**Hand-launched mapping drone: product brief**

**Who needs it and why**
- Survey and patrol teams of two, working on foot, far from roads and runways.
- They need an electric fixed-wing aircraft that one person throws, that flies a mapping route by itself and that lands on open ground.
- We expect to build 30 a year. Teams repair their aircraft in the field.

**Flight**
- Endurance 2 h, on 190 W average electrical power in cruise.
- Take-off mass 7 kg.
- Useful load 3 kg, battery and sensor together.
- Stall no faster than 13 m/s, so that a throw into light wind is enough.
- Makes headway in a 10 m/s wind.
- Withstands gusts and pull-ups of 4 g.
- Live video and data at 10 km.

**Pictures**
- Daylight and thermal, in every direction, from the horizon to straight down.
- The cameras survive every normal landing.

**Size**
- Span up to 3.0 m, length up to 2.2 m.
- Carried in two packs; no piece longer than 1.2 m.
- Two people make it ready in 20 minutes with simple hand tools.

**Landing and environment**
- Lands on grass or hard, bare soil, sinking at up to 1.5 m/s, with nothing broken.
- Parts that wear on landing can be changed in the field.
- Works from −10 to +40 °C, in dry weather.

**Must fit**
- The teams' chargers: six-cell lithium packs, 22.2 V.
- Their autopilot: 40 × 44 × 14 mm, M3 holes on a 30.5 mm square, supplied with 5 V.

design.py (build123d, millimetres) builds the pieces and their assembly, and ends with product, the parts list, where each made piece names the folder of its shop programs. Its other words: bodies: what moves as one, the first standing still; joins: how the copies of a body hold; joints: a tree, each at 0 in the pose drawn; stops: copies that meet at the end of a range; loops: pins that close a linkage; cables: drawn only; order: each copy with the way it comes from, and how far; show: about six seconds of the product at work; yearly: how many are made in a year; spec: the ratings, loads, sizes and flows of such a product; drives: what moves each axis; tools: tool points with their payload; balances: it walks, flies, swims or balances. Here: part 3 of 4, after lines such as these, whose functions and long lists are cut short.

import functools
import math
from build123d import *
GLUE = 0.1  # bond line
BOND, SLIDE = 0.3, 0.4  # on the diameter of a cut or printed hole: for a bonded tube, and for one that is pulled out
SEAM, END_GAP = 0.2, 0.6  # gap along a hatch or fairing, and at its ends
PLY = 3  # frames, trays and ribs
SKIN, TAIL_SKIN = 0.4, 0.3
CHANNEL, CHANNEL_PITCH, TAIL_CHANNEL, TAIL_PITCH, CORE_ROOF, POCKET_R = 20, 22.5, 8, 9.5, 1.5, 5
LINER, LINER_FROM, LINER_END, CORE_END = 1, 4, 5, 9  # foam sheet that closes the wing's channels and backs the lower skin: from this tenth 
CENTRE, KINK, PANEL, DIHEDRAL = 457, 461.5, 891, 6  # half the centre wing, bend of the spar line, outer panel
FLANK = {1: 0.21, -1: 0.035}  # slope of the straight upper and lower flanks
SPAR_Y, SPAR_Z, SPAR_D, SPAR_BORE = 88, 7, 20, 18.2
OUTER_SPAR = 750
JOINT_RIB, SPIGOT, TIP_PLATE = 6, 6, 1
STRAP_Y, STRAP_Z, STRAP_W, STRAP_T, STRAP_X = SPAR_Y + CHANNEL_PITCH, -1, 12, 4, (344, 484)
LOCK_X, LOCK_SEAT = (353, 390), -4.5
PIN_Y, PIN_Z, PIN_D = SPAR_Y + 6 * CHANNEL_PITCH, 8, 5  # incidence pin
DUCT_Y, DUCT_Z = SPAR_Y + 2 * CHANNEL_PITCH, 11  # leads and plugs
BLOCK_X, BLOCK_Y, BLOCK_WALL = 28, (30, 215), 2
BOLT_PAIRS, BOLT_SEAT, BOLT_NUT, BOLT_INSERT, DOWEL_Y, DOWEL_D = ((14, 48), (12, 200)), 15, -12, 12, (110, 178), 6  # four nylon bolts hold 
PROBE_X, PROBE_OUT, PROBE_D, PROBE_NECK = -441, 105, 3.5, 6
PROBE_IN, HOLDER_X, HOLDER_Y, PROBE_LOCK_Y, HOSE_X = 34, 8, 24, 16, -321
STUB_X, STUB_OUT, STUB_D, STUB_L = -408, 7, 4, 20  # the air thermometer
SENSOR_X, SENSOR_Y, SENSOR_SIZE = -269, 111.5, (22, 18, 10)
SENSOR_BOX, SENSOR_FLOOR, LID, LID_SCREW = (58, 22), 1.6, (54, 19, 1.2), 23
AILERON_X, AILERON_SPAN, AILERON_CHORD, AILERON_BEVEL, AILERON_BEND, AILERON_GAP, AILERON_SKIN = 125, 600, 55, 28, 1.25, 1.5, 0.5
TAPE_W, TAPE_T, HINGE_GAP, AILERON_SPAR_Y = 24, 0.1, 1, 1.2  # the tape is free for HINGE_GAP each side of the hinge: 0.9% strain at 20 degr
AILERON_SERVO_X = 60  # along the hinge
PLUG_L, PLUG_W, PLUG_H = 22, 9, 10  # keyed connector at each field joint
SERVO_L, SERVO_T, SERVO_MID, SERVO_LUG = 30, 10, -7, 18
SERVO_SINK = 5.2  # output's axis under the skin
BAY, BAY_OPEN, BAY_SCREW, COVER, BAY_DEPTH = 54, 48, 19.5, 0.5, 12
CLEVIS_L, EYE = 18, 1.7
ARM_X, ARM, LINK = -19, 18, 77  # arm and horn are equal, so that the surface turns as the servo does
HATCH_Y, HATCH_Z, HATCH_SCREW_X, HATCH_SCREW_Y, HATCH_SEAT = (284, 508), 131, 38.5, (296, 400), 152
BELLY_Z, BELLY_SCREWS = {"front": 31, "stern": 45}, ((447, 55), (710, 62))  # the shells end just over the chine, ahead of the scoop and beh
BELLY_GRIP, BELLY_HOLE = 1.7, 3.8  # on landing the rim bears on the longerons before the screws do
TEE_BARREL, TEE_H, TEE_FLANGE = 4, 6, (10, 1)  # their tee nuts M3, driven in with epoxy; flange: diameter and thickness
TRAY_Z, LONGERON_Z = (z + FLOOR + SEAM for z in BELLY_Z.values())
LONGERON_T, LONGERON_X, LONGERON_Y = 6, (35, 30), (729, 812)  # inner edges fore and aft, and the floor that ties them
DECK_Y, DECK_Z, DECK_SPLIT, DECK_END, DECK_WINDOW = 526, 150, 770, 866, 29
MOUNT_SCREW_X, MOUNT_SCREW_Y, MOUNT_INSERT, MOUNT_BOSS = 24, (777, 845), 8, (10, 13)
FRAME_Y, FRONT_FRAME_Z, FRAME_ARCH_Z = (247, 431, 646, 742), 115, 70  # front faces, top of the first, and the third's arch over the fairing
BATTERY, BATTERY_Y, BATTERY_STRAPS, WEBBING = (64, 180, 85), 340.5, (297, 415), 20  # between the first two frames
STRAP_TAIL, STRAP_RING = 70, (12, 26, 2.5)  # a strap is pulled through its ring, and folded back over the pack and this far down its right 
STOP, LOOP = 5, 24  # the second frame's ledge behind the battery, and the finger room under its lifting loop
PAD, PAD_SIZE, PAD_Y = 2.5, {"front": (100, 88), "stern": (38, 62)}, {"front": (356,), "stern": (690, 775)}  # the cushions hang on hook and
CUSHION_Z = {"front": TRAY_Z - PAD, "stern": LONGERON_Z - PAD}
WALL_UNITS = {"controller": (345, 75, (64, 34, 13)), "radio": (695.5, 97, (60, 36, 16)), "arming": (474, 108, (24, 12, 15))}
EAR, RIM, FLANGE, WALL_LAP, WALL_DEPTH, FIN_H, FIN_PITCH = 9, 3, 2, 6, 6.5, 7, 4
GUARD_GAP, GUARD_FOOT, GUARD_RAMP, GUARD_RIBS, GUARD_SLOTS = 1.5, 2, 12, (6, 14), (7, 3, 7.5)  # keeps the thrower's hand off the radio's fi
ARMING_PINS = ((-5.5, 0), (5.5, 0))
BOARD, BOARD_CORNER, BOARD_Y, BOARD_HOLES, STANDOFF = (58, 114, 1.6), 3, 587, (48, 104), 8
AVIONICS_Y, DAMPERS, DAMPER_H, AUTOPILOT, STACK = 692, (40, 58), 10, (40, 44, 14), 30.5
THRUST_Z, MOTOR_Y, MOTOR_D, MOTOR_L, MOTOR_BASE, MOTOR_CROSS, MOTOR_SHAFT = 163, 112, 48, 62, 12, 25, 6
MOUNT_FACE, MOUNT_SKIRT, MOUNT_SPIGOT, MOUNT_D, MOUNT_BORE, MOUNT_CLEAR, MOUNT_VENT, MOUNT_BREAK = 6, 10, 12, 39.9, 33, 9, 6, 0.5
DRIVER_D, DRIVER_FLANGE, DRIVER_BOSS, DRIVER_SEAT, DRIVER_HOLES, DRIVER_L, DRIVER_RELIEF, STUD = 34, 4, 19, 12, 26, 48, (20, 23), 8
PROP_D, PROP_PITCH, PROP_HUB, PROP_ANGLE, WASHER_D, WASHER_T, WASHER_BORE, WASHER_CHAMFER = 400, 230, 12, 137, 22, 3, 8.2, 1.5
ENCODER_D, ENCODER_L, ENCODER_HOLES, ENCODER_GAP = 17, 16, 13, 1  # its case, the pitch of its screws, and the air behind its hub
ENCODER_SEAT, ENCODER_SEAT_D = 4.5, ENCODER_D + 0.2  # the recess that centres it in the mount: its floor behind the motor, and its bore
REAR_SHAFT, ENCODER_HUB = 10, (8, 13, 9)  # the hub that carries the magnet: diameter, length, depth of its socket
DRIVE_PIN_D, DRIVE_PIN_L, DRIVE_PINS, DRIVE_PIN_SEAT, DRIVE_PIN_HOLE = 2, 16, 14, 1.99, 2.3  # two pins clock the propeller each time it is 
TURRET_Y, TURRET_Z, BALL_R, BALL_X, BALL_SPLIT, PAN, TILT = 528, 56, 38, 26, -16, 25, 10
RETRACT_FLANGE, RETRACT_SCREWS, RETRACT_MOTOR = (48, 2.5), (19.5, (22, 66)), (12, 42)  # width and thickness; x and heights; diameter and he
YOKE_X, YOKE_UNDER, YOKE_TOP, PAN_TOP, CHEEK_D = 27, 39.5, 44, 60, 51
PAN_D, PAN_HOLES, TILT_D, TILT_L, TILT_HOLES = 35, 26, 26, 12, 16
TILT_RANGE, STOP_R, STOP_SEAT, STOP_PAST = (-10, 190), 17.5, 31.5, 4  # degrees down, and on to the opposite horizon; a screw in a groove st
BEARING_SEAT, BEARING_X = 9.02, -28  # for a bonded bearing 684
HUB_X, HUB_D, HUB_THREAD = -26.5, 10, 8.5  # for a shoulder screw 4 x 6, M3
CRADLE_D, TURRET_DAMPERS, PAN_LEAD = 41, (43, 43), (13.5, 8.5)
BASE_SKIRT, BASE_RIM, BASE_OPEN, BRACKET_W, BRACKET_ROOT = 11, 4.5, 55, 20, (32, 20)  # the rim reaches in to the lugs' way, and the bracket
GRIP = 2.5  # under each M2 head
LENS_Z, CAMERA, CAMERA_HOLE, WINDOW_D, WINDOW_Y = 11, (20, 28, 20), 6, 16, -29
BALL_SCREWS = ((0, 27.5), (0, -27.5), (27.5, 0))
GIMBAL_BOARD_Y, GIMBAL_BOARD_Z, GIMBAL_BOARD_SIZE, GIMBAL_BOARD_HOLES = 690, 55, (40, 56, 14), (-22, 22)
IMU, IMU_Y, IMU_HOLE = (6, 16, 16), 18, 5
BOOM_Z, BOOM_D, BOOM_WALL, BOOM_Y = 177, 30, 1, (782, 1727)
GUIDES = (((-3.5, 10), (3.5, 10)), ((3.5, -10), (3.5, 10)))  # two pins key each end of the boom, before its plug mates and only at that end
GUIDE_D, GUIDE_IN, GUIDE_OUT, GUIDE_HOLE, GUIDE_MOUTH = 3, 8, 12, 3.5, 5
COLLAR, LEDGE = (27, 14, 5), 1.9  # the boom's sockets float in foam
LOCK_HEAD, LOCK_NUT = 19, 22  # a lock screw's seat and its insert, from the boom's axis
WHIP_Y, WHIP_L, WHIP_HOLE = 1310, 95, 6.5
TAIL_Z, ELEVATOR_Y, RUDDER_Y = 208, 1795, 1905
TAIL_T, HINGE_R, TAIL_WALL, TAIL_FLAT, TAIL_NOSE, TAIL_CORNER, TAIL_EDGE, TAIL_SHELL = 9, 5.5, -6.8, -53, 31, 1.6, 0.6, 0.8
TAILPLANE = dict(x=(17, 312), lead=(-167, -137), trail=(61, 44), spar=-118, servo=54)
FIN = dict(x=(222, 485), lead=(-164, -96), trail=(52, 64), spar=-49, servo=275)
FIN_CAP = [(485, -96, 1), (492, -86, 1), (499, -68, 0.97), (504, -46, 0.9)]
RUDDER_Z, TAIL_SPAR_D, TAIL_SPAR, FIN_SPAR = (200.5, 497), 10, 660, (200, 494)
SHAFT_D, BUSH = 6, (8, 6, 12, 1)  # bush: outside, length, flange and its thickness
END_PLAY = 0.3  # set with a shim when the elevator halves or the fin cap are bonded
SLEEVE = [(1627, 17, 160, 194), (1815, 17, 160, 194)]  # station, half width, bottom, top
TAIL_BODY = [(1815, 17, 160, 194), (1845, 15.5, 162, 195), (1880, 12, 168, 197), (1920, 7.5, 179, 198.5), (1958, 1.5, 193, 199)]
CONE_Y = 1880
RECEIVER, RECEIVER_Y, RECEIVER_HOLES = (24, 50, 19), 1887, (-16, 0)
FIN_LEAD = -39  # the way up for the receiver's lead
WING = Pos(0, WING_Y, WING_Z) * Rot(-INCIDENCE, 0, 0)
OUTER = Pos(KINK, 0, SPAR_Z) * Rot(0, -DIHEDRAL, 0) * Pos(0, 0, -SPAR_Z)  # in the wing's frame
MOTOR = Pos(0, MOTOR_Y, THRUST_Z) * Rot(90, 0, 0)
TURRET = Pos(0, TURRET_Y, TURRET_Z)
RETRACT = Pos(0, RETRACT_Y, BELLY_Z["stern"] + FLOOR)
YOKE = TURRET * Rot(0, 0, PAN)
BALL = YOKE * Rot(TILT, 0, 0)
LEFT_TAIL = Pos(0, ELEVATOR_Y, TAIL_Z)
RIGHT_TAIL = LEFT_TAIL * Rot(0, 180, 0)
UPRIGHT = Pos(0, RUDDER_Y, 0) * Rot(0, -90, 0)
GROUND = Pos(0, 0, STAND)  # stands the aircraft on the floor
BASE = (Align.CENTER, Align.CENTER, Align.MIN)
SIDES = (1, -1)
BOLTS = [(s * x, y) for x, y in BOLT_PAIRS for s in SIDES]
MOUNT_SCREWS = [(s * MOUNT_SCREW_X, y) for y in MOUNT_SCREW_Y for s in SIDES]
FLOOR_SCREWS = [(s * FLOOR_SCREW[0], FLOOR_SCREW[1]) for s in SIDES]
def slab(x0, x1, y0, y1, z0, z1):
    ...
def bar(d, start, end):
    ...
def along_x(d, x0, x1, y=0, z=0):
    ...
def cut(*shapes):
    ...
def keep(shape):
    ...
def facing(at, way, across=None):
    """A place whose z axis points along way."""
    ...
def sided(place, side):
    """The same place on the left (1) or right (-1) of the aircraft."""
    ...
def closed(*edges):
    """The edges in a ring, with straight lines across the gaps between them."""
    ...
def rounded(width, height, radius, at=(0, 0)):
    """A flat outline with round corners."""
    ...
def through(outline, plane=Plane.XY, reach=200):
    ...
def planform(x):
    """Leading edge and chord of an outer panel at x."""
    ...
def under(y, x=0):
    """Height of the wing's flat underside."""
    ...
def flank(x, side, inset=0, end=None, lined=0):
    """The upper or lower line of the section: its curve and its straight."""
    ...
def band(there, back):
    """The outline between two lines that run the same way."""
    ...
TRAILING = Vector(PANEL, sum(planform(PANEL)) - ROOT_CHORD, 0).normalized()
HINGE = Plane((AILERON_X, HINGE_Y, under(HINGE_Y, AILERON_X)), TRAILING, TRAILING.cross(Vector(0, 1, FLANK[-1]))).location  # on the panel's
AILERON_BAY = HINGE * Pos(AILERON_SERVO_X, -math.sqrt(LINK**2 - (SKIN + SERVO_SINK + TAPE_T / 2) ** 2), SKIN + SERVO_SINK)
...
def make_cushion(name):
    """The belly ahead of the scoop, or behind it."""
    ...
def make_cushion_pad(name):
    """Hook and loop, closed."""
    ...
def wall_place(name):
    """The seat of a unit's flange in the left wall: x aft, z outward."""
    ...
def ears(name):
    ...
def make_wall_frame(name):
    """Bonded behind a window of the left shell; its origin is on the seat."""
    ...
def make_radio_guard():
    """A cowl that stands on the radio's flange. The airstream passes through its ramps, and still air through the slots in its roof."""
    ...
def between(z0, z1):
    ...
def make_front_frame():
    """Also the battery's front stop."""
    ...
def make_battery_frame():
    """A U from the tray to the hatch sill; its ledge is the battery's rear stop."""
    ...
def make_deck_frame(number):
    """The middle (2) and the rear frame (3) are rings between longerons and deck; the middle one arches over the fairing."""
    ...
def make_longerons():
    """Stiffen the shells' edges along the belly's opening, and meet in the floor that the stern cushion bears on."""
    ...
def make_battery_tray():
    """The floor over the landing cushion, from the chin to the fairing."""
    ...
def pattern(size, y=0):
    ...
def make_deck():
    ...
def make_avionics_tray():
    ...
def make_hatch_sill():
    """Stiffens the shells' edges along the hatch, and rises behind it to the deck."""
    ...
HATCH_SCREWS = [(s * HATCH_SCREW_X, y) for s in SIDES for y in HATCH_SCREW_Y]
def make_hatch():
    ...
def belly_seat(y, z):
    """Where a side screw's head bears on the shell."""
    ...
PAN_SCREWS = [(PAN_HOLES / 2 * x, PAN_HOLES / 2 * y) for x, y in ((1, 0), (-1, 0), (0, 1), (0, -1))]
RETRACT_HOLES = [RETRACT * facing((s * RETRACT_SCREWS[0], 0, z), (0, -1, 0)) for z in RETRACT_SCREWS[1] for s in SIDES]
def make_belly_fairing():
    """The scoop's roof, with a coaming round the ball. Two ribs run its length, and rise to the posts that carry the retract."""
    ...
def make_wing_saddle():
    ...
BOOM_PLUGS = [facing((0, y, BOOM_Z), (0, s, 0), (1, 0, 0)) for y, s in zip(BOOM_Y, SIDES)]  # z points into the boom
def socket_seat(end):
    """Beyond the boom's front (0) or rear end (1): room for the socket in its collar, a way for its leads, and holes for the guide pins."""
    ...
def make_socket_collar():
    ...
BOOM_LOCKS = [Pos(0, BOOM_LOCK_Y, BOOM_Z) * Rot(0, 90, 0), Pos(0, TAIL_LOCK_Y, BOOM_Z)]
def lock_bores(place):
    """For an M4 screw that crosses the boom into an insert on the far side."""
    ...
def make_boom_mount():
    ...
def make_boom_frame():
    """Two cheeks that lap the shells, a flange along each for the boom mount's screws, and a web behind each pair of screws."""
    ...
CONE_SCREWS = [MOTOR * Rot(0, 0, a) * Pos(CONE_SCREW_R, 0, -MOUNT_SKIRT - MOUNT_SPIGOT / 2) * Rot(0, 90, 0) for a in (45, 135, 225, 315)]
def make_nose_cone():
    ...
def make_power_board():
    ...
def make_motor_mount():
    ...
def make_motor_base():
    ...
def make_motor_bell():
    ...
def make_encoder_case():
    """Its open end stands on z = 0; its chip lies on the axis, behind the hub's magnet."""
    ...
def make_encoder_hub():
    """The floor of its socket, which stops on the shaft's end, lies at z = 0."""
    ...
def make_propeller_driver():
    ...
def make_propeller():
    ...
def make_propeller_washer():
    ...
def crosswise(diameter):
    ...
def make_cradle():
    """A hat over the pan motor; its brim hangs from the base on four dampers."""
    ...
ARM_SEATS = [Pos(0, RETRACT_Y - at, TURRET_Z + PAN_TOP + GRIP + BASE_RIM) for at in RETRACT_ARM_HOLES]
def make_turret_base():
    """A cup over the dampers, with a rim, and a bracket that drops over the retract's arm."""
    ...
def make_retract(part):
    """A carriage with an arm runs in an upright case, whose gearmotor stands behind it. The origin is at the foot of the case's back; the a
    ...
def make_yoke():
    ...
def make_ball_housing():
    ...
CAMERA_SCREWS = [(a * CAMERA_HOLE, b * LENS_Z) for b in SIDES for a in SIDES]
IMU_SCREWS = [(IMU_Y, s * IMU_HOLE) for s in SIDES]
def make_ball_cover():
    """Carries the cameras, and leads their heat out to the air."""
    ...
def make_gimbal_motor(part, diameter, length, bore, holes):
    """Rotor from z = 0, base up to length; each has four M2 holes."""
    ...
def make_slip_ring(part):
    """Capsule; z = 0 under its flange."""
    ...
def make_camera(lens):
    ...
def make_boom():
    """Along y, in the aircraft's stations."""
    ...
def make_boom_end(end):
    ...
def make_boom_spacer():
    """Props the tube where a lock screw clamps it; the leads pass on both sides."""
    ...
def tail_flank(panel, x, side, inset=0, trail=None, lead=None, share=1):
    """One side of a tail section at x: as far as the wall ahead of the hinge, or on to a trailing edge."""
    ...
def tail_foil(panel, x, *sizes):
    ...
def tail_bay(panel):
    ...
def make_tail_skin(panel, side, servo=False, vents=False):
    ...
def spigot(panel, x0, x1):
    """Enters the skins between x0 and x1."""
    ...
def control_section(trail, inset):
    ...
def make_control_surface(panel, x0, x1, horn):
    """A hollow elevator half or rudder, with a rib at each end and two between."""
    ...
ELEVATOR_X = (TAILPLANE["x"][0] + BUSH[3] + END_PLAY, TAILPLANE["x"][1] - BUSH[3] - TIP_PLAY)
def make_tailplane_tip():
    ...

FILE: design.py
def make_fin_cap():
    x0, top = FIN["x"][1], FIN_CAP[-1][0]
    with BuildPart() as cap:
        add([Solid.make_loft([Plane.YZ.offset(x) * tail_foil(FIN, x, 0, None, lead, share) for x, lead, share in FIN_CAP]), spigot(FIN, x0 - SPIGOT, x0)])
        low = RUDDER_Z[1] + END_PLAY + BUSH[3]
        add([slab(low, top, -12, 0, -5, 5), along_x(12, low, top)])
        cut(along_x(BUSH[0], low, top), along_x(TAIL_SPAR_D + BOND, 0, FIN_SPAR[1] + 1, FIN["spar"]))
        cut(through(rounded(28, 8, 3.5, (-26, 0)), Plane.YZ, top - 6), through(rounded(24, 9, 4, (-70, 0)), Plane.YZ, x0 + 4))
        cut(*(along_x(d, x, top, RECEIVER_Y - RUDDER_Y + y) for y in RECEIVER_HOLES for d, x in ((2.4, 0), (3, top - 4))), along_x(4.5, 0, top, RECEIVER_Y - RUDDER_Y - 8))
    return cap.part


def tail_tube(rows, inset=0):
    ellipse = lambda y, w, z0, z1: Plane((0, y, (z0 + z1) / 2), (0, 0, -1), (0, 1, 0)) * Wire([Edge.make_ellipse((z1 - z0) / 2 - inset + 0.001, w - inset)])
    return Solid.make_loft([ellipse(*row) for row in rows])


def make_tail_saddle():
    hub, root, y0 = TAILPLANE["x"][0], FIN["x"][0], SLEEVE[0][0]
    with BuildPart() as saddle:
        add(bar(2 * SLEEVE[0][1] + 0.4, (0, y0, BOOM_Z), (0, SLEEVE[1][0] + 1, BOOM_Z)))
        add([tail_tube(TAIL_BODY) & slab(-50, 50, 0, CONE_Y, 0, 300), BOOM_LOCKS[1] * bar(10, (0, 0, -LOCK_HEAD), (0, 0, 0))])
        add(LEFT_TAIL * Solid.extrude(Plane.YZ.offset(-hub) * Face(tail_foil(TAILPLANE, hub, 0, TAILPLANE["trail"][0])), (2 * hub, 0, 0)))
        add([place * spigot(TAILPLANE, hub, hub + SPIGOT) for place in (LEFT_TAIL, RIGHT_TAIL)])
        extrude(Plane.XY.offset(BOOM_Z + 10) * rounded(15, CONE_Y - y0 - 12, 7, (0, (y0 + CONE_Y) / 2 + 4)), amount=TAIL_Z - BOOM_Z - 10, dir=(0, 0, 1))  # ridge on top of the sleeve
        add(UPRIGHT * Solid.extrude(Plane.YZ.offset(RUDDER_Z[0]) * Face(tail_foil(FIN, root)), (root - RUDDER_Z[0], 0, 0)))
        add(UPRIGHT * spigot(FIN, root, root + SPIGOT))
        cut(bar(BOOM_D + SLIDE, (0, y0 - 1, BOOM_Z), (0, BOOM_Y[1], BOOM_Z)), *socket_seat(1))
        cut(bar(BOOM_D + SLIDE, (0, BOOM_Y[1] + PLUG_H + LEDGE, BOOM_Z), (0, SLEEVE[1][0], BOOM_Z)), tail_tube(TAIL_BODY[:3], 2) & slab(-50, 50, 0, CONE_Y - 12, 0, 300))
        cut(bar(14.2, (0, CONE_Y - 20, 181), (0, CONE_Y, 181)))  # the cone's spigot
        cut(LEFT_TAIL * along_x(TAIL_SPAR_D + BOND, -50, 50, TAILPLANE["spar"]), LEFT_TAIL * along_x(BUSH[0], -50, 50))
        cut(*(LEFT_TAIL * through(rounded(b - a, high, 3, ((a + b) / 2, 0)), Plane.YZ) for a, b, high in ((-110, -38, 13.6), (-36, -12, 8.4), (-152, -126, 11))))
        cut(*(through(rounded(12, b - a, 4, (0, (a + b) / 2)), Plane.XY.offset((BOOM_Z + top) / 2), (top - BOOM_Z) / 2) for a, b, top in ((1668, 1724, TAIL_Z - 7), (1686, 1724, TAIL_Z), (1740, 1786, TAIL_Z), (1803, 1848, root + 20))))
        cut(*(UPRIGHT * through(rounded(length, width, 3, (y, 0)), Plane.YZ.offset(root + SPIGOT), depth) for length, width, y, depth in ((34, 11.5, -126, 9), (24, 8, -22, 24))))
        cut(UPRIGHT * along_x(TAIL_SPAR_D + BOND, FIN_SPAR[0], 300, FIN["spar"]), UPRIGHT * along_x(6, 184, 300, FIN_LEAD))
        cut(*lock_bores(BOOM_LOCKS[1]))
    return saddle.part


def make_tail_cone():
    top = RUDDER_Z[0] - END_PLAY - BUSH[3]
    with BuildPart() as cone:
        add(tail_tube(TAIL_BODY) & slab(-50, 50, CONE_Y + GLUE, 2000, 0, top))
        add(UPRIGHT * Solid.extrude(Plane.YZ.offset(top - 7) * Face(control_section(FIN["trail"][0], -0.5)), (7, 0, 0)))
        add([slab(-5.5, 5.5, CONE_Y + GLUE, RUDDER_Y, top - 9, top), bar(14, (0, CONE_Y - 12, 181), (0, CONE_Y + 1, 181))])
        cut(bar(BUSH[0], (0, RUDDER_Y, top - 12), (0, RUDDER_Y, top)), bar(11, (0, CONE_Y - 12, 181), (0, CONE_Y + 18, 181)))
    return cone.part


# ---------------------------------------------------------------- foam cores
# Each lies on its flat side, z = 0 of its seat. The channels, the spar's among them, and the pockets are open to that side.


def core_channels(seat, ends, lines, d, pitch, spar, margins, spread=0):
    """(width, one end, other end) of each channel's arch, at its centre. A channel stops where the core's edge comes within the margins; spread makes room for a thicker spar."""
    reach, channels = d / 2 + CORE_ROOF, []
    crest = lambda x: [(seat.inverse() * Pos(x, *tuple(edge @ (k / 40))[:2])).position for edge in lines(x, 1) for k in range(41)]
    arch = lambda x, y: Vector(x, y, round(min(p.Z - math.sqrt(reach**2 - (p.Y - y) ** 2) for p in crest(x) if abs(p.Y - y) < reach), 1))
    root, tip = map(crest, ends)
    for y in (spar + k * pitch + math.copysign(spread, k) for k in range(-12, 12) if k):
        rooms = [[y - line[0].Y - margins[0] for line in (root, tip)], [line[-1].Y - y - margins[1] for line in (root, tip)]]
        share = min(1 if b >= 0 else a / (a - b) if a > 0 else 0 for a, b in rooms)
        if share > 0.1:
            channels.append((d, arch(ends[0], y), arch(round(ends[0] + share * (ends[1] - ends[0]), 1), y)))
    return channels


def on_seat(seat, *at):
    return (seat.inverse() * Pos(*at)).position


def wing_core(taper, ends, spar_end):
    inset, lined = SKIN + GLUE, LINER + GLUE
    lines = lambda x, side: flank(taper * x, side, inset, sum(planform(taper * x)) - CORE_END, lined * (side < 0))
    floor = lambda x, y: Vector(x, y, under(y, taper * x) + (inset + lined) * math.hypot(1, FLANK[-1]))
    along = floor(1, SPAR_Y) - floor(0, SPAR_Y)
    seat = Plane(floor(0, 0), along, along.cross(floor(0, 1) - floor(0, 0))).location
    spar = [Vector(x, *tuple(on_seat(seat, x, SPAR_Y, SPAR_Z))[1:]) for x in (ends[0], spar_end)]
    channels = [(SPAR_D + BOND, *spar), *core_channels(seat, ends, lines, CHANNEL, CHANNEL_PITCH, spar[0].Y, (20, 18))]
    return dict(seat=seat, ends=ends, lines=lines, channels=channels, pockets=[], notches=[])


def pocket(x0, x1, y0, y1, depth):
    return rounded(x1 - x0, y1 - y0, POCKET_R, ((x0 + x1) / 2, (y0 + y1) / 2)), depth


@functools.cache
def centre_core():
    end, full = CENTRE_CORE[1], 38
    core = wing_core(0, CENTRE_CORE, end)
    core["pockets"] += [pocket(-BLOCK_X - GLUE, BLOCK_X + GLUE, BLOCK_Y[0] - 6, BLOCK_Y[1] + 7, full), pocket(SENSOR_X - 34, SENSOR_X + 34, SENSOR_Y - 11.5, SENSOR_Y + 15, full),
                        pocket(-CENTRE - 9, STUB_X + 10, -9, HOLDER_Y + 16, full), pocket(HOSE_X - 13, HOSE_X + 13, 36, SENSOR_Y + 4, 8)]
    core["pockets"] += [pocket(s * end - 14, s * end + 14, DUCT_Y - 15, DUCT_Y + 15, 24) for s in SIDES]
    return core


@functools.cache
def outer_core():
    core = wing_core(1, OUTER_CORE, SPIGOT + OUTER_SPAR)
    flat = lambda place: Plane((*tuple(on_seat(core["seat"], *place.position))[:2], 0), TRAILING, (0, 0, 1))
    core["pockets"] += [pocket(-9, SPIGOT + 10, DUCT_Y - 15, DUCT_Y + 15, 24), (flat(AILERON_BAY) * rounded(BAY + 6, BAY + 34, POCKET_R, (-2, SERVO_MID - 16)), BAY_DEPTH)]
    core["notches"].append(flat(HINGE) * rounded(AILERON_SPAN + 2 * POCKET_R, 100, POCKET_R, (AILERON_SPAN / 2, 50 - AILERON_SPAR_Y - PLY - GLUE)))
    return core


TAIL_SEAT = Pos(0, 0, TAIL_SKIN + GLUE - TAIL_T)


def tail_core(panel, servo):
    inset = TAIL_SKIN + GLUE
    seat, ends = TAIL_SEAT, (panel["x"][0] + SPIGOT + GLUE, panel["x"][1] - SPIGOT - GLUE)
    lines = lambda x, side: tail_flank(panel, x, side, inset)[:-1]
    channels = [(TAIL_SPAR_D + BOND, *(on_seat(seat, x, panel["spar"], 0) for x in ends)), *core_channels(seat, ends, lines, TAIL_CHANNEL, TAIL_PITCH, panel["spar"], (15, 10), (TAIL_SPAR_D - TAIL_CHANNEL) / 2)]
    x, y, half = panel["servo"], tail_bay(panel).position.Y + SERVO_MID, BAY / 2 + 0.5
    return dict(seat=seat, ends=ends, lines=lines, channels=channels, pockets=[pocket(x - half - 12, x + half, y - half, y + half, BAY_DEPTH)] * servo, notches=[])


def channel(width, start, end):
    """An arched groove from the flat side, with round ends."""
    r, foot = width / 2, -40
    with BuildPart(mode=Mode.PRIVATE) as groove:
        for at, way in ((start, 1), (end, -1)):
            with BuildSketch(Plane(at, (0, way, 0), (way, 0, 0))):
                with BuildLine():
                    RadiusArc((r, 0), (0, r), -r)
                    Polyline((0, r), (0, foot), (r, foot), (r, 0))
                make_face()
            revolve(axis=Axis(at, (0, 0, 1)), revolution_arc=180)
        add(Solid.extrude(Plane(start, (0, 1, 0), (1, 0, 0)) * Face(closed(Edge.make_three_point_arc((r, 0), (0, r), (-r, 0)), Edge.make_line((-r, foot), (r, foot)))), end - start))
    return groove.part


def run_out(core, start, end, past):
    """A channel's ends, drawn on past the core's where it reaches them."""
    along = (end - start) / (end - start).X * past
    return start - along, end + along * (end.X > core["ends"][1] - 0.2)


def make_core(core, hand=1):
    (x0, x1), lines = core["ends"], core["lines"]
    with BuildPart() as foam:
        add(core["seat"].inverse() * Solid.make_loft([Plane.YZ.offset(x) * band(lines(x, 1), lines(x, -1)) for x in (x0 - 1, x1 + 1)], ruled=True))
        keep(slab(x0, x1, -400, 400, -9, 60))
        cut(*(channel(width, *run_out(core, start, end, 2)) for width, start, end in core["channels"]))
        cut(*(Solid.extrude(Pos(0, 0, -1) * outline, (0, 0, depth + 1)) for outline, depth in core["pockets"]), *map(through, core["notches"]))
        if hand < 0:
            mirror(about=Plane.YZ, mode=Mode.REPLACE)
    return foam.part


# ---------------------------------------------------------------- bought parts


def make_tube(outside, bore, length):
    with BuildPart() as tube:
        Cylinder(outside / 2, length, align=BASE)
        Hole(bore / 2)
    return tube.part


def make_screw(d, length, head, height, key, domed=False):
    with BuildPart() as screw:
        with BuildSketch(Plane.XZ):
            with BuildLine():
                Polyline((0, height), (0, -length), (0.38 * d, -length), (d / 2, 0.12 * d - length), (d / 2, 0), (head / 2, 0), (head / 2, height * (0.15 if domed else 0.9)))
                if domed:
                    RadiusArc((head / 2, 0.15 * height), (0.2 * head, height), -0.55 * head)
                    Line((0.2 * head, height), (0, height))
                else:
                    Polyline((head / 2, 0.9 * height), (head / 2 - 0.1 * height, height), (0, height))
            make_face()
        revolve(axis=Axis.Z)
        with BuildSketch(Plane.XY.offset(height)):
            RegularPolygon(key / 2, 6, major_radius=False)
        extrude(amount=-0.55 * height, mode=Mode.SUBTRACT)
    return screw.part


def make_cap_screw(d, length):  # ISO 4762
    return make_screw(d, length, {2: 3.8, 3: 5.5, 4: 7, 6: 10}[d], d, {2: 1.5, 3: 2.5, 4: 3, 6: 5}[d])


def make_button_screw(d, length):  # ISO 7380
    return make_screw(d, length, 1.9 * d, 0.55 * d, {3: 2, 4: 2.5}[d], True)


def make_tapping_screw():  # 2.2 x 6.5
    with BuildPart() as screw:
        with BuildSketch(Plane.XZ):
            Polygon((0, -6.5), (0.2, -6.5), (1.1, -4.74), (1.1, 0), (2.1, 0), (2.1, 1.06), (1.4, 1.83), (0, 1.83), align=None)
        revolve(axis=Axis.Z)
        cut(slab(-1, 1, -0.25, 0.25, 0.9, 2), slab(-0.25, 0.25, -1, 1, 0.9, 2))
    return screw.part


def make_insert(d, length):
    with BuildPart() as insert:
        add(bar(d + 1, (0, 0, -length), (0, 0, 0)))
        Hole(d / 2)
    return insert.part


def make_tee_nut():  # its prongs, which sink into the wood, are not drawn
    """Its flange lies on z = 0, its barrel points down."""
    flange, thick = TEE_FLANGE
    with BuildPart() as nut:
        add([bar(flange, (0, 0, 0), (0, 0, thick)), bar(TEE_BARREL, (0, 0, thick - TEE_H), (0, 0, 0))])
        Hole(3 / 2)
    return nut.part


def make_pin(d, length, z=0):  # ISO 2338; also a threaded rod, from z
    with BuildPart() as pin:
        add(bar(d, (0, 0, z), (0, 0, z + length)))
        chamfer(pin.edges().filter_by(GeomType.CIRCLE), 0.1 * d)
    return pin.part


def make_hexagon(flats, height, d, collar=0):
    with BuildPart() as hexagon:
        with BuildSketch():
            RegularPolygon(flats / 2, 6, major_radius=False)
        extrude(amount=height)
        if collar:
            with Locations((0, 0, height)):
                Cone(0.47 * flats, 0.4 * flats, collar, align=BASE)
        Hole(d / 2)
    return hexagon.part


def make_bush():
    """Its flange stands on z = 0, its sleeve points down."""
    outside, length, flange, thick = BUSH
    with BuildPart() as bush:
        add([bar(flange, (0, 0, 0), (0, 0, thick)), bar(outside, (0, 0, thick - length), (0, 0, 0))])
        Hole(SHAFT_D / 2 + 0.025)
    return bush.part


def make_unit(size, radius, holes, d=3, depth=4.5):
    """A cased module that stands on z = 0, with tapped holes underneath."""
    with BuildPart() as unit:
        with BuildSketch():
            RectangleRounded(size[0], size[1], radius)
        extrude(amount=size[2])
        fillet(unit.edges().group_by(Axis.Z)[-1], min(radius, size[2]) * 0.6)
        cut(*(bar(d, (x, y, 0), (x, y, depth)) for x, y in holes))
    return unit.part


def make_bolted_unit(size, radius, holes):
    """A cased module that is screwed down from above, with M2 screws at these y."""
    with BuildPart() as case:
        add(make_unit(size, radius, []))
        with Locations(*[(0, y, size[2]) for y in holes]):
            CounterBoreHole(1.2, 2.2, GRIP)
    return case.part


def make_wall_unit(name):
    """Its flange lies on z = 0, its case below."""
    length, height, depth = WALL_UNITS[name][2]
    with BuildPart() as case:
        extrude(rounded(length, height, 2), amount=depth, dir=(0, 0, -1))
        extrude(flange_outline(name), amount=FLANGE, dir=(0, 0, 1))
        with Locations((0, 0, FLANGE)):
            with Locations(*ears(name)):
                Hole(1.7)
            if name == "arming":
                with Locations(*ARMING_PINS):
                    Hole(2.25, 8)
            else:
                with GridLocations(0, FIN_PITCH, 1, height // FIN_PITCH + 1):
                    Box(length - 4, 1.2, FIN_H, align=BASE)
    return case.part


def make_lifting_loop():
    """Webbing, bonded down both sides of the pack."""
    half, foot = BATTERY[0] / 2 + GLUE, 5
    with BuildPart() as loop:
        with BuildSketch(Plane.XZ):
            for grow, mode in ((1.2, Mode.ADD), (0, Mode.SUBTRACT)):
                add(rounded(2 * (half + grow), 2 * (BATTERY[2] + LOOP + grow), LOOP + grow), mode=mode)
            between(foot, 200)
        extrude(amount=WEBBING / 2, both=True)
    return loop.part


def make_shoulder_screw():  # 4 x 6, M3; z = 0 at the shoulder's end
    with BuildPart() as screw:
        with BuildSketch(Plane.XZ):
            Polygon((0, -7), (1.15, -7), (1.5, -6.65), (1.5, -1.5), (1.1, -1.5), (1.1, 0), (2, 0), (2, 5), (1.88, 5), (1.88, 6), (3.5, 6), (3.5, 8.7), (3.2, 9), (0, 9), align=None)
        revolve(axis=Axis.Z)
        with BuildSketch(Plane.XY.offset(9)):
            RegularPolygon(1, 6, major_radius=False)
        extrude(amount=-1.5, mode=Mode.SUBTRACT)
    return screw.part


def make_set_screw():  # ISO 4026 M3 x 6; z = 0 at its key's end
    with BuildPart() as screw:
        add(bar(3, (0, 0, -6), (0, 0, 0)))
        chamfer(screw.edges().group_by(Axis.Z)[0], 0.36)
        with BuildSketch():
            RegularPolygon(0.75, 6, major_radius=False)
        extrude(amount=-2, mode=Mode.SUBTRACT)
    return screw.part


def make_damper():
    with BuildPart() as damper:
        Cylinder(4, DAMPER_H, align=BASE)
        cut(bar(3, (0, 0, 0), (0, 0, 4)), bar(3, (0, 0, DAMPER_H - 4), (0, 0, DAMPER_H)))
    return damper.part


def make_battery_strap():
    """Round pack and tray, through its ring, and back."""
    (width, _, high), web, (long, wide, wire) = BATTERY, 1.2, STRAP_RING
    layer = lambda k: rounded(width + 2 * k * web, high + PLY + 2 * k * web, k * web + 0.1, (0, (high - PLY) / 2))
    with BuildPart() as strap:
        with BuildSketch(Plane.XZ):
            add(layer(2))
            with Locations((-long, high + 2 * web + 1 - STRAP_TAIL)):
                Rectangle(width + long, STRAP_TAIL, align=(Align.CENTER, Align.MIN), mode=Mode.INTERSECT)
            add(layer(1))
            with Locations((0, (high - PLY) / 2)):
                Rectangle(width, high + PLY, mode=Mode.SUBTRACT)
        extrude(amount=WEBBING / 2, both=True)
        with BuildSketch(Plane.XY.offset(high + web / 2)):
            with Locations((width / 2 - long / 2 - 1, 0)):
                RectangleRounded(long, wide, 4)
                RectangleRounded(long - 2 * wire, wide - 2 * wire, 4 - wire, mode=Mode.SUBTRACT)
        extrude(amount=wire)
    return strap.part


def make_connector(part):
    """The mating face is z = 0; the plug's body lies above it, the socket's below."""
    key = [(-9, -2.5), (9, -2.5), (7.5, 2.5), (-7.5, 2.5)]
    with BuildPart() as connector:
        extrude(rounded(PLUG_L, PLUG_W, 0.6), amount=PLUG_H, dir=(0, 0, 1 if part == "plug" else -1))
        with BuildSketch():
            Polygon(*key, align=None)
            if part == "socket":
                offset(amount=0.15)
        extrude(amount=-5 - 0.3 * (part == "socket"), mode=Mode.ADD if part == "plug" else Mode.SUBTRACT)
    return connector.part


def make_arming_plug():
    """The mating face is z = 0."""
    with BuildPart() as plug:
        extrude(rounded(*WALL_UNITS["arming"][2][:2], 3), amount=9, dir=(0, 0, 1))
        with Locations(*ARMING_PINS):
            Cylinder(2.25, 16)
        with Locations(Pos(0, 0, 9) * Rot(90, 0, 0)):
            Torus(5.5, 2)  # the link, which is also its handle
    return plug.part


def make_window():
    with BuildPart() as window:
        Cylinder(WINDOW_D / 2, 1.5, align=BASE)
    return window.part


def make_probe():
    with BuildPart() as probe:
        add(bar(PROBE_D, (0, 0, -PROBE_IN), (0, 0, PROBE_OUT)))
        chamfer(probe.edges().group_by(Axis.Z)[-1], 0.8)
        cut(bar(1.2, (0, 0, -PROBE_IN), (0, 0, PROBE_OUT)))
    return probe.part


def make_whip():
    with BuildPart() as whip:
        with BuildSketch(Plane.XZ):
            r = WHIP_HOLE / 2 - 0.05
            Polygon((0, -6), (r, -6), (r, 0), (4.5, 0), (4.5, 14), (3, 18), (2.5, 50), (1.5, 54), (1.5, WHIP_L - 14), (3.2, WHIP_L - 11), (3.2, WHIP_L - 2), (2, WHIP_L), (0, WHIP_L), align=None)
        revolve(axis=Axis.Z)
    return whip.part


# ---------------------------------------------------------------- where the pieces stand

X, Y, Z = Vector(1, 0, 0), Vector(0, 1, 0), Vector(0, 0, 1)
FLIP = Rot(0, 180, 0)

PANELS = {s: sided(WING * OUTER, s) for s in SIDES}
AILERONS = {s: sided(WING * OUTER * HINGE, s) for s in SIDES}
TAILS = (LEFT_TAIL, RIGHT_TAIL)
# left aileron, right aileron, elevator, rudder: the servo's place, its hand, and the hinge line at the horn
CONTROLS = ("left aileron", "right aileron", "elevator", "rudder")
BAYS = [*(sided(WING * OUTER * AILERON_BAY, s) for s in SIDES), RIGHT_TAIL * tail_bay(TAILPLANE), UPRIGHT * tail_bay(FIN)]
HANDS = (1, -1, 1, 1)
AILERON_RIBS = (AILERON_SERVO_X + ARM_X - PLY / 2, 0, AILERON_SPAN - PLY)  # over the horn, and at both ends
HORNS = [*(AILERONS[s] * Pos(s * (AILERON_SERVO_X + ARM_X), 0, -TAPE_T / 2) for s in SIDES), RIGHT_TAIL * Pos(TAILPLANE["servo"] + ARM_X, 0, 0), UPRIGHT * Pos(FIN["servo"] + ARM_X, 0, 0)]


def link_place(bay, hand, horn):
    """Origin in the arm's eye, y toward the horn's eye."""
    start, end = (bay * Pos(hand * ARM_X, 0, -ARM)).position, (horn * Pos(0, 0, -ARM)).position
    return facing(start, Plane(bay).x_dir.cross(end - start), Plane(bay).x_dir)


LINKS = [link_place(*control) for control in zip(BAYS, HANDS, HORNS)]
SEAT_PLUG = WING * Pos(0, DUCT_Y, under(DUCT_Y)) * Rot(0, 0, 90)
PANEL_PLUGS = [WING * facing((s * (CENTRE + GLUE), DUCT_Y, DUCT_Z), X * s, Y) for s in SIDES]
PLUGS = [SEAT_PLUG, *PANEL_PLUGS, *BOOM_PLUGS]
ROTOR = MOTOR * Rot(0, 0, PROP_ANGLE)
DRIVER = ROTOR * Pos(0, 0, MOTOR_L)
ENCODER = MOTOR * Pos(0, 0, -ENCODER_SEAT) * FLIP
WALL = {name: wall_place(name) for name in WALL_UNITS}
WALL_SCREWS = {name: [place * Pos(*at) for at in ears(name)] for name, place in WALL.items()}
PADS = {name: [Pos(0, y, CUSHION_Z[name]) for y in stations] for name, stations in PAD_Y.items()}
BOARD_PLACE = Pos(0, BOARD_Y, DECK_Z - PLY - STANDOFF) * FLIP  # its parts hang down
AVIONICS = Pos(0, AVIONICS_Y, DECK_Z - PLY - DAMPER_H) * FLIP  # board and autopilot come out through the belly
ROOF = TURRET * Pos(0, 0, PAN_TOP + GRIP)
GIMBAL_BOARD = Pos(0, GIMBAL_BOARD_Y, GIMBAL_BOARD_Z)
BRIM = [TURRET * Pos(x, y, PAN_TOP - DAMPER_H) for x, y in pattern(TURRET_DAMPERS)]
IMU_PLACE = BALL * facing((-CAMERA[0] / 2, IMU_Y, 0), X, Y)
TILT_MOTOR = facing((YOKE_X - TILT_L, 0, 0), X, Y)
RECEIVER_PLACE = Pos(0, RECEIVER_Y, FIN_CAP[-1][0])
BELLY_SEATS = [facing((s * belly_seat(y, z), y, z), X * s) for s in SIDES for y, z in BELLY_SCREWS]
RUDDER_SHAFT = (RUDDER_Z[0] - END_PLAY - BUSH[1], RUDDER_Z[1] + END_PLAY + BUSH[1])
ELEVATOR_SHAFT = TAILPLANE["x"][1] + BUSH[1]
BUSHES = [*(tail * facing((x, 0, 0), X * s) for x, s in zip(TAILPLANE["x"], SIDES) for tail in TAILS), *(UPRIGHT * facing((z - s * (END_PLAY + BUSH[3]), 0, 0), X * s) for z, s in zip(RUDDER_Z, SIDES))]


def rib_place(frame, x, thickness=PLY, side=1):
    return frame * Plane.YZ.offset(x if side > 0 else -x - thickness).location


if __name__ == "__main__":
    joint_rib, tip_rib, tip_plate, joiner, lock_strap = make_joint_rib(), make_tip_rib(), make_tip_plate(), make_joiner(), make_lock_strap()
    outer_spar, aileron_spar, aileron, tape, horn = make_tube(SPAR_D, SPAR_BORE, OUTER_SPAR), make_aileron_spar(), make_aileron(), make_hinge_tape(), make_aileron_horn()
    aileron_rib, boom_spacer, collar, guide_pin, stern_pad = make_aileron_rib(), make_boom_spacer(), make_socket_collar(), make_pin(GUIDE_D, GUIDE_IN + GUIDE_OUT), make_cushion_pad("stern")
    tee_nut, drive_pin = make_tee_nut(), make_pin(DRIVE_PIN_D, DRIVE_PIN_L)
    servo_frame, servo_cover, servo_case, servo_arm, clevis = make_servo_frame(), make_servo_cover(), make_servo_case(), make_servo_arm(), make_clevis()
    tailplane_skin, tailplane_tip, bush = make_tail_skin(TAILPLANE, 1), make_tailplane_tip(), make_bush()
    plug, socket, strap, damper, standoff, nut = make_connector("plug"), make_connector("socket"), make_battery_strap(), make_damper(), make_hexagon(5.5, STANDOFF, 3), make_hexagon(4, 1.6, 2)
    m2x6, m2x8, m2x16, m2x20, m3x8, m3x25, m4x12, wing_bolt = (make_cap_screw(*size) for size in ((2, 6), (2, 8), (2, 16), (2, 20), (3, 8), (3, 25), (4, 12), (6, 40)))
    button_3x6, button_3x8, button_3x10, button_4x8, button_4x16, button_4x40 = (make_button_screw(*size) for size in ((3, 6), (3, 8), (3, 10), (4, 8), (4, 16), (4, 40)))
    insert_2, insert_3, insert_4, mount_insert, insert_6 = (make_insert(*size) for size in ((2, 4), (3, 4), (4, 6), (4, MOUNT_INSERT), (6, BOLT_INSERT)))
    tapping, clevis_pin, rod, incidence_pin, dowel, window = make_tapping_screw(), make_pin(1.6, 5), make_pin(2, LINK - 22, 22 - LINK), make_pin(PIN_D, 40), make_pin(DOWEL_D, 20), make_window()

    assembly = Compound(children=[
        WING * make_centre_skin(1),  # Centre upper skin-1
        WING * make_centre_skin(-1),  # Centre lower skin-1
        WING * facing((-CENTRE, SPAR_Y, SPAR_Z), X) * make_tube(SPAR_D, SPAR_BORE, 2 * CENTRE),  # Centre spar-1
        WING * centre_core()["seat"] * make_core(centre_core()),  # Centre core-1
        WING * make_centre_liner(),  # Centre liner-1
        WING * make_centre_nose_tape(),  # Centre nose tape-1
        *[rib_place(WING, CENTRE - JOINT_RIB, JOINT_RIB, s) * joint_rib for s in SIDES],  # Joint rib
        WING * make_wing_block(),  # Wing block-1
        WING * make_lock_block(1),  # Left lock block-1
        WING * make_lock_block(-1),  # Right lock block-1
        WING * Pos(PROBE_X, 0, 0) * make_probe_holder(),  # Probe holder-1
        WING * facing((PROBE_X, 0, 0), -Y) * make_probe(),  # Airspeed probe-1
        WING * facing((PROBE_X - HOLDER_X, PROBE_LOCK_Y, 0), -X) * insert_3,  # Probe insert-1
        WING * facing((PROBE_X - PROBE_D / 2 - 6, PROBE_LOCK_Y, 0), -X) * make_set_screw(),  # Probe screw-1
        WING * facing((STUB_X, -STUB_OUT, 0), Y) * make_pin(STUB_D, STUB_L),  # Air thermometer-1
        WING * make_sensor_box(),  # Sensor box-1
        WING * Pos(SENSOR_X, SENSOR_Y, LID_SEATS[0].position.Z - LID[2]) * make_sensor_lid(),  # Sensor lid-1
        *[WING * seat * tapping for seat in LID_SEATS],  # Lid screw

        WING * SENSOR * Pos(0, 0, SKIN + SENSOR_FLOOR) * make_unit(SENSOR_SIZE, 2, [(0, 0)], depth=5),  # Airspeed sensor-1
        WING * SENSOR * FLIP * button_3x6,  # Sensor screw-1
        *[WING * Pos(*at, BOLT_SEAT) * wing_bolt for at in BOLTS],  # Wing bolt
        *[WING * Pos(s * x, STRAP_Y, LOCK_SEAT) * FLIP * button_4x8 for s in SIDES for x in LOCK_X],  # Panel lock screw
        *[place * plug for place in PLUGS],  # Plug
        *[place * socket for place in PLUGS],  # Socket
        PANELS[1] * make_outer_skin(1, 1),  # Left upper skin-1
        PANELS[1] * make_outer_skin(-1, 1),  # Left lower skin-1
        PANELS[-1] * make_outer_skin(1, -1),  # Right upper skin-1
        PANELS[-1] * make_outer_skin(-1, -1),  # Right lower skin-1
        WING * make_root_rib(1),  # Left root rib-1
        WING * make_root_rib(-1),  # Right root rib-1
        *[PANELS[s] * facing((s * SPIGOT, SPAR_Y, SPAR_Z), X * s) * outer_spar for s in SIDES],  # Outer spar
        sided(WING * OUTER * outer_core()["seat"], 1) * make_core(outer_core(), 1),  # Left core-1
        sided(WING * OUTER * outer_core()["seat"], -1) * make_core(outer_core(), -1),  # Right core-1
        PANELS[1] * make_outer_liner(1),  # Left liner-1
        PANELS[-1] * make_outer_liner(-1),  # Right liner-1
        PANELS[1] * make_outer_nose_tape(1),  # Left nose tape-1
        PANELS[-1] * make_outer_nose_tape(-1),  # Right nose tape-1
        *[rib_place(PANELS[s], PANEL - PLY - GLUE, PLY, s) * tip_rib for s in SIDES],  # Tip rib
        *[rib_place(PANELS[s], PANEL, TIP_PLATE, s) * tip_plate for s in SIDES],  # Tip plate
        *[WING * Pos(s * KINK, SPAR_Y, SPAR_Z) * Rot(0, 0, 90 - 90 * s) * joiner for s in SIDES],  # Joiner
        *[WING * Pos(0, STRAP_Y, STRAP_Z) * Rot(0, 0, 90 - 90 * s) * lock_strap for s in SIDES],  # Lock strap
        *[WING * facing((s * (CENTRE + SEAM - 20), PIN_Y, PIN_Z), X * s) * incidence_pin for s in SIDES],  # Incidence pin
        *[AILERONS[s] * Pos(s * AILERON_SPAN / 2, -AILERON_SPAR_Y, SKIN) * Rot(90, 0, 0) * aileron_spar for s in SIDES],  # Aileron spar
        *[AILERONS[s] * Pos(s * AILERON_SPAN / 2, 0, 0) * aileron for s in SIDES],  # Aileron
        *[rib_place(AILERONS[s], x, PLY, s) * aileron_rib for s in SIDES for x in AILERON_RIBS],  # Aileron rib
        *[AILERONS[s] * Pos(s * AILERON_SPAN / 2, 0, -TAPE_T) * tape for s in SIDES],  # Hinge tape
        *[place * horn for place in HORNS[:2]],  # Aileron horn
        *[bay * servo_frame for bay in BAYS],  # Servo frame
        *[bay * Rot(0, 90 - 90 * hand, 0) * servo_case for bay, hand in zip(BAYS, HANDS)],  # Servo case
        *[bay * Rot(0, 0, 90 - 90 * hand) * servo_arm for bay, hand in zip(BAYS, HANDS)],  # Servo arm
        *[bay * Pos(0, 0, -SERVO_SINK - COVER * (hand > 0)) * Rot(0, 90 - 90 * hand, 0) * servo_cover for bay, hand in zip(BAYS, HANDS)],  # Servo cover
        *[bay * Pos(x, y, -1) * FLIP * tapping for bay in BAYS for x, y in BAY_LUGS],  # Servo screw
        *[bay * Pos(x, y, -SERVO_SINK - COVER) * FLIP * tapping for bay in BAYS for x, y in BAY_CORNERS],  # Cover screw
        *[link * Pos(0, y, 0) * Rot(0, 0, 180 * (y > 0)) * clevis for link in LINKS for y in (0, LINK)],  # Clevis
        *[link * facing((-2.5, y, 0), X) * clevis_pin for link in LINKS for y in (0, LINK)],  # Clevis pin
        *[link * facing((0, LINK - 11, 0), Y) * rod for link in LINKS],  # Push rod
        *[link * facing((0, y, 0), Y * s, Z) * nut for link in LINKS for y, s in ((CLEVIS_L, 1), (LINK - CLEVIS_L, -1))],  # Rod nut
        make_pod_shell(1),  # Left pod shell-1
        make_pod_shell(-1),  # Right pod shell-1
        make_nose_ring(),  # Nose ring-1
        make_seam_strap("front"),  # Chin strap-1
        make_seam_strap("stern"),  # Stern strap-1
        Pos(0, 0, LONGERON_Z) * make_longerons(),  # Longerons-1
        frame_plane(FRAME_Y[0]).location * make_front_frame(),  # Front frame-1
        frame_plane(FRAME_Y[1]).location * make_battery_frame(),  # Battery frame-1
        frame_plane(FRAME_Y[2]).location * make_deck_frame(2),  # Middle frame-1
        frame_plane(FRAME_Y[3]).location * make_deck_frame(3),  # Rear frame-1
        Pos(0, 0, TRAY_Z) * make_battery_tray(),  # Battery tray-1
        make_cushion("front"),  # Landing cushion-1
        make_cushion("stern"),  # Stern cushion-1
        PADS["front"][0] * make_cushion_pad("front"),  # Front cushion pad-1
        *[place * stern_pad for place in PADS["stern"]],  # Stern cushion pad
        Pos(0, BATTERY_Y, TRAY_Z + PLY) * make_unit(BATTERY, 4, []),  # Battery-1
        Pos(0, BATTERY_Y, TRAY_Z + PLY) * make_lifting_loop(),  # Lifting loop-1
        *[Pos(0, y, TRAY_Z + PLY) * strap for y in BATTERY_STRAPS],  # Battery strap
        make_hatch_sill(),  # Hatch sill-1
        make_hatch(),  # Battery hatch-1
        *[Pos(x, y, HATCH_Z) * insert_3 for x, y in HATCH_SCREWS],  # Hatch insert
        *[Pos(x, y, HATCH_SEAT) * m3x25 for x, y in HATCH_SCREWS],  # Hatch screw
        Pos(0, 0, DECK_Z - PLY) * make_deck(),  # Deck-1
        make_wing_saddle(),  # Wing saddle-1
        *[WING * Pos(*at, BOLT_NUT) * insert_6 for at in BOLTS],  # Wing bolt insert
        *[WING * Pos(0, y, under(y) - 10) * dowel for y in DOWEL_Y],  # Wing dowel
        make_boom_mount(),  # Boom mount-1
        make_boom_frame(),  # Boom frame-1
        *[Pos(*at, DECK_Z) * FLIP * mount_insert for at in MOUNT_SCREWS],  # Mount insert
        *[Pos(*at, DECK_Z - 2 * PLY) * FLIP * button_4x16 for at in MOUNT_SCREWS],  # Mount screw
        WALL["controller"] * make_wall_frame("controller"),  # Controller frame-1
        WALL["radio"] * make_wall_frame("radio"),  # Radio frame-1
        WALL["arming"] * make_wall_frame("arming"),  # Arming frame-1
        WALL["controller"] * make_wall_unit("controller"),  # Speed controller-1
        WALL["radio"] * make_wall_unit("radio"),  # Radio-1
        WALL["radio"] * Pos(0, 0, FLANGE) * make_radio_guard(),  # Radio guard-1
        *[place * insert_3 for places in WALL_SCREWS.values() for place in places],  # Wall insert
        *[place * Pos(0, 0, FLANGE) * button_3x6 for name in ("controller", "arming") for place in WALL_SCREWS[name]],  # Wall screw
        *[place * Pos(0, 0, FLANGE + GUARD_FOOT) * button_3x8 for place in WALL_SCREWS["radio"]],  # Radio screw
        BOARD_PLACE * make_power_board(),  # Power board-1
        *[BOARD_PLACE * Pos(x, y, -STANDOFF) * standoff for x, y in pattern(BOARD_HOLES)],  # Standoff
        *[BOARD_PLACE * Pos(x, y, BOARD[2]) * button_3x6 for x, y in pattern(BOARD_HOLES)],  # Board screw
        *[Pos(x, y, DECK_Z) * button_3x6 for x, y in pattern(BOARD_HOLES, BOARD_Y)],  # Standoff screw
        AVIONICS * make_avionics_tray(),  # Avionics tray-1
        *[AVIONICS * Pos(x, y, -DAMPER_H) * damper for x, y in pattern(DAMPERS)],  # Damper
        *[AVIONICS * Pos(x, y, PLY) * button_3x6 for x, y in pattern(DAMPERS)],  # Tray screw
        *[AVIONICS * Pos(x, y, -DAMPER_H - PLY) * FLIP * button_3x6 for x, y in pattern(DAMPERS)],  # Damper screw
        AVIONICS * Pos(0, 0, PLY) * make_unit(AUTOPILOT, 4, pattern((STACK, STACK))),  # Autopilot-1
        *[AVIONICS * Pos(x, y, 0) * FLIP * button_3x6 for x, y in pattern((STACK, STACK))],  # Autopilot screw
        WALL["arming"] * make_wall_unit("arming"),  # Arming socket-1
        WALL["arming"] * Pos(0, 0, FLANGE) * make_arming_plug(),  # Arming plug-1
        make_nose_cone(),  # Nose cone-1
        MOTOR * make_motor_mount(),  # Motor mount-1
        *[place * button_3x8 for place in CONE_SCREWS],  # Cone screw
        MOTOR * make_motor_base(),  # Motor base-1
        *[MOTOR * Rot(0, 0, 90 * k) * Pos(MOTOR_CROSS / 2, 0, -MOUNT_FACE) * FLIP * m4x12 for k in range(4)],  # Motor screw
        ROTOR * make_motor_bell(),  # Motor bell-1
        ROTOR * Pos(0, 0, -REAR_SHAFT) * FLIP * make_encoder_hub(),  # Encoder hub-1
        ENCODER * make_encoder_case(),  # Motor encoder-1
        *[ENCODER * Pos(s * ENCODER_HOLES / 2, 0, ENCODER_L) * m2x20 for s in SIDES],  # Encoder screw
        DRIVER * make_propeller_driver(),  # Propeller driver-1
        *[DRIVER * Pos(s * DRIVE_PINS / 2, 0, 0) * drive_pin for s in SIDES],  # Drive pin
        *[DRIVER * Rot(0, 0, 90 * k) * Pos(DRIVER_HOLES / 2, 0, DRIVER_FLANGE) * m3x8 for k in range(4)],  # Driver screw
        DRIVER * Pos(0, 0, DRIVER_SEAT) * make_propeller(),  # Propeller-1
        DRIVER * Pos(0, 0, DRIVER_SEAT + PROP_HUB) * make_propeller_washer(),  # Propeller washer-1
        DRIVER * Pos(0, 0, DRIVER_SEAT + PROP_HUB + WASHER_T) * make_hexagon(13, 6.8, 8, 2.4),  # Propeller nut-1
        make_belly_fairing(),  # Belly fairing-1
        *[seat * Pos(0, 0, -BELLY_GRIP) * insert_3 for seat in BELLY_SEATS],  # Belly insert
        *[seat * button_3x6 for seat in BELLY_SEATS],  # Belly screw
        *[Pos(*at, LONGERON_Z + LONGERON_T) * tee_nut for at in FLOOR_SCREWS],  # Tee nut
        *[Pos(*at, BELLY_Z["stern"]) * FLIP * button_3x8 for at in FLOOR_SCREWS],  # Floor screw
        GIMBAL_BOARD * make_bolted_unit(GIMBAL_BOARD_SIZE, 3, GIMBAL_BOARD_HOLES),  # Gimbal controller-1
        *[GIMBAL_BOARD * Pos(0, y, 0) * insert_2 for y in GIMBAL_BOARD_HOLES],  # Gimbal controller insert
        *[GIMBAL_BOARD * Pos(0, y, GIMBAL_BOARD_SIZE[2] - GRIP) * m2x16 for y in GIMBAL_BOARD_HOLES],  # Gimbal controller screw
        RETRACT * make_retract("case"),  # Retract case-1
        RETRACT * make_retract("arm"),  # Retract arm-1
        *[place * insert_3 for place in RETRACT_HOLES],  # Retract insert
        *[place * Pos(0, 0, RETRACT_FLANGE[1]) * button_3x6 for place in RETRACT_HOLES],  # Retract screw
        TURRET * make_turret_base(),  # Turret base-1
        *[place * button_3x10 for place in ARM_SEATS],  # Arm screw
        TURRET * make_cradle(),  # Turret cradle-1
        *[place * damper for place in BRIM],  # Turret damper
        *[place * Pos(0, 0, -GRIP) * FLIP * button_3x6 for place in BRIM],  # Cradle screw
        *[place * Pos(0, 0, DAMPER_H + GRIP + BASE_RIM) * button_3x10 for place in BRIM],  # Base screw
        TURRET * Pos(0, 0, YOKE_TOP) * make_gimbal_motor("base", PAN_D, PAN_TOP - YOKE_TOP, 13, PAN_SCREWS),  # Pan stator-1
        YOKE * Pos(0, 0, YOKE_TOP) * make_gimbal_motor("rotor", PAN_D, PAN_TOP - YOKE_TOP, 13, crosswise(PAN_HOLES)),  # Pan rotor-1
        ROOF * make_slip_ring("case"),  # Slip ring case-1
        ROOF * Rot(0, 0, PAN) * make_slip_ring("rotor"),  # Slip ring rotor-1
        *[ROOF * Pos(x, y, 0) * m2x6 for x, y in PAN_SCREWS[:2]],  # Pan stator screw
        *[ROOF * Pos(x, y, 2) * m2x8 for x, y in PAN_SCREWS[2:]],  # Slip ring screw
        YOKE * make_yoke(),  # Yoke-1
        *[YOKE * Pos(x, y, YOKE_TOP - GRIP) * FLIP * m2x6 for x, y in crosswise(PAN_HOLES)],  # Pan rotor screw
        YOKE * TILT_MOTOR * make_gimbal_motor("base", TILT_D, TILT_L, 5, crosswise(TILT_HOLES)),  # Tilt stator-1
        BALL * TILT_MOTOR * make_gimbal_motor("rotor", TILT_D, TILT_L, 5, crosswise(TILT_HOLES)),  # Tilt rotor-1
        *[YOKE * TILT_MOTOR * Pos(x, y, TILT_L + GRIP) * m2x6 for x, y in crosswise(TILT_HOLES)],  # Tilt stator screw
        *[BALL * TILT_MOTOR * Pos(x, y, -GRIP) * FLIP * m2x6 for x, y in crosswise(TILT_HOLES)],  # Tilt rotor screw
        BALL * facing((HUB_X, 0, 0), -X) * make_shoulder_screw(),  # Tilt pin-1
        YOKE * facing((STOP_SEAT, 0, -STOP_R), X) * insert_2,  # Tilt stop insert-1
        YOKE * facing((STOP_SEAT, 0, -STOP_R), X) * m2x8,  # Tilt stop screw-1
        BALL * facing((BEARING_X, 0, 0), -X) * make_tube(5.6, 4, 4),  # Bearing inner ring-1
        YOKE * facing((BEARING_X, 0, 0), -X) * make_tube(9, 5.7, 4),  # Bearing outer ring-1
        BALL * make_ball_housing(),  # Ball housing-1
        BALL * make_ball_cover(),  # Ball cover-1
        *[BALL * facing((BALL_SPLIT + 2, y, z), -X) * insert_2 for y, z in BALL_SCREWS],  # Ball insert
        *[BALL * facing((BALL_SPLIT + 2 - GRIP, y, z), -X) * m2x6 for y, z in BALL_SCREWS],  # Ball screw
        BALL * Pos(0, 0, -LENS_Z) * make_camera(12),  # Day camera-1
        BALL * Pos(0, 0, LENS_Z) * make_camera(11),  # Thermal camera-1
        IMU_PLACE * make_unit(IMU, 1, [(0, s * IMU_HOLE) for s in SIDES], 2),  # Camera gyro-1
        *[BALL * facing((-CAMERA[0] / 2 - GRIP, y, z), -X) * m2x6 for y, z in CAMERA_SCREWS + IMU_SCREWS],  # Camera screw
        BALL * facing((0, WINDOW_Y, -LENS_Z), -Y) * window,  # Day window-1
        BALL * facing((0, WINDOW_Y, LENS_Z), -Y) * window,  # Thermal window-1
        Pos(0, 0, BOOM_Z) * make_boom(),  # Boom-1
        BOOM_PLUGS[0] * make_boom_end(0),  # Boom front end-1
        BOOM_PLUGS[1] * make_boom_end(1),  # Boom rear end-1
        *[place * Pos(*at, -GUIDE_IN) * guide_pin for place, pins in zip(BOOM_PLUGS, GUIDES) for at in pins],  # Guide pin
        *[place * Pos(0, 0, -(PLUG_H + COLLAR[2]) / 2) * collar for place in BOOM_PLUGS],  # Socket collar
        *[place * boom_spacer for place in BOOM_LOCKS],  # Boom spacer
        *[place * Pos(0, 0, LOCK_NUT) * insert_4 for place in BOOM_LOCKS],  # Boom lock insert
        *[place * Pos(0, 0, -LOCK_HEAD) * FLIP * button_4x40 for place in BOOM_LOCKS],  # Boom lock screw
        Pos(0, WHIP_Y, BOOM_Z - BOOM_D / 2) * FLIP * make_whip(),  # Whip antenna-1
        make_tail_saddle(),  # Tail saddle-1
        make_tail_cone(),  # Tail cone-1
        LEFT_TAIL * facing((-TAIL_SPAR / 2, TAILPLANE["spar"], 0), X) * make_tube(TAIL_SPAR_D, 8, TAIL_SPAR),  # Tailplane spar-1
        *[tail * tailplane_skin for tail in TAILS],  # Tailplane skin A
        LEFT_TAIL * make_tail_skin(TAILPLANE, -1, vents=True),  # Tailplane skin B-1
        RIGHT_TAIL * make_tail_skin(TAILPLANE, -1, True),  # Tailplane servo skin-1
        LEFT_TAIL * TAIL_SEAT * make_core(tail_core(TAILPLANE, False)),  # Tailplane core-1
        RIGHT_TAIL * TAIL_SEAT * make_core(tail_core(TAILPLANE, True)),  # Tailplane servo core-1
        *[tail * tailplane_tip for tail in TAILS],  # Tailplane tip
        LEFT_TAIL * make_control_surface(TAILPLANE, *ELEVATOR_X, False),  # Left elevator-1
        RIGHT_TAIL * make_control_surface(TAILPLANE, *ELEVATOR_X, True),  # Right elevator-1
        LEFT_TAIL * facing((-ELEVATOR_SHAFT, 0, 0), X) * make_tube(SHAFT_D, 4, 2 * ELEVATOR_SHAFT),  # Elevator shaft-1
        *[place * bush for place in BUSHES],  # Bush
        UPRIGHT * facing((FIN_SPAR[0], FIN["spar"], 0), X) * make_tube(TAIL_SPAR_D, 8, FIN_SPAR[1] - FIN_SPAR[0]),  # Fin spar-1
        UPRIGHT * make_tail_skin(FIN, 1),  # Fin skin-1
        UPRIGHT * make_tail_skin(FIN, -1, True),  # Fin servo skin-1
        UPRIGHT * TAIL_SEAT * make_core(tail_core(FIN, True)),  # Fin core-1
        UPRIGHT * make_fin_cap(),  # Fin cap-1
        UPRIGHT * make_control_surface(FIN, *RUDDER_Z, True),  # Rudder-1
        UPRIGHT * facing((RUDDER_SHAFT[0], 0, 0), X) * make_tube(SHAFT_D, 4, RUDDER_SHAFT[1] - RUDDER_SHAFT[0]),  # Rudder shaft-1
        RECEIVER_PLACE * make_bolted_unit(RECEIVER, 5, RECEIVER_HOLES),  # Satellite receiver-1
        *[RECEIVER_PLACE * Pos(0, y, 0) * insert_2 for y in RECEIVER_HOLES],  # Receiver insert
        *[RECEIVER_PLACE * Pos(0, y, RECEIVER[2] - GRIP) * m2x20 for y in RECEIVER_HOLES],  # Receiver screw
    ])
    assembly.move(GROUND)


# ---------------------------------------------------------------- the product

OLIVE, GREY, BLACK = "#3d4128 paint", "#9a9c9c paint", "black plastic"


def made(name, material, finish, **more):
    return {name: {"folder": name.lower().replace(" ", "_"), "material": material, "finish": finish, **more}}


def standard(size, *names):
    return {name: {"bought": size} for name in names}
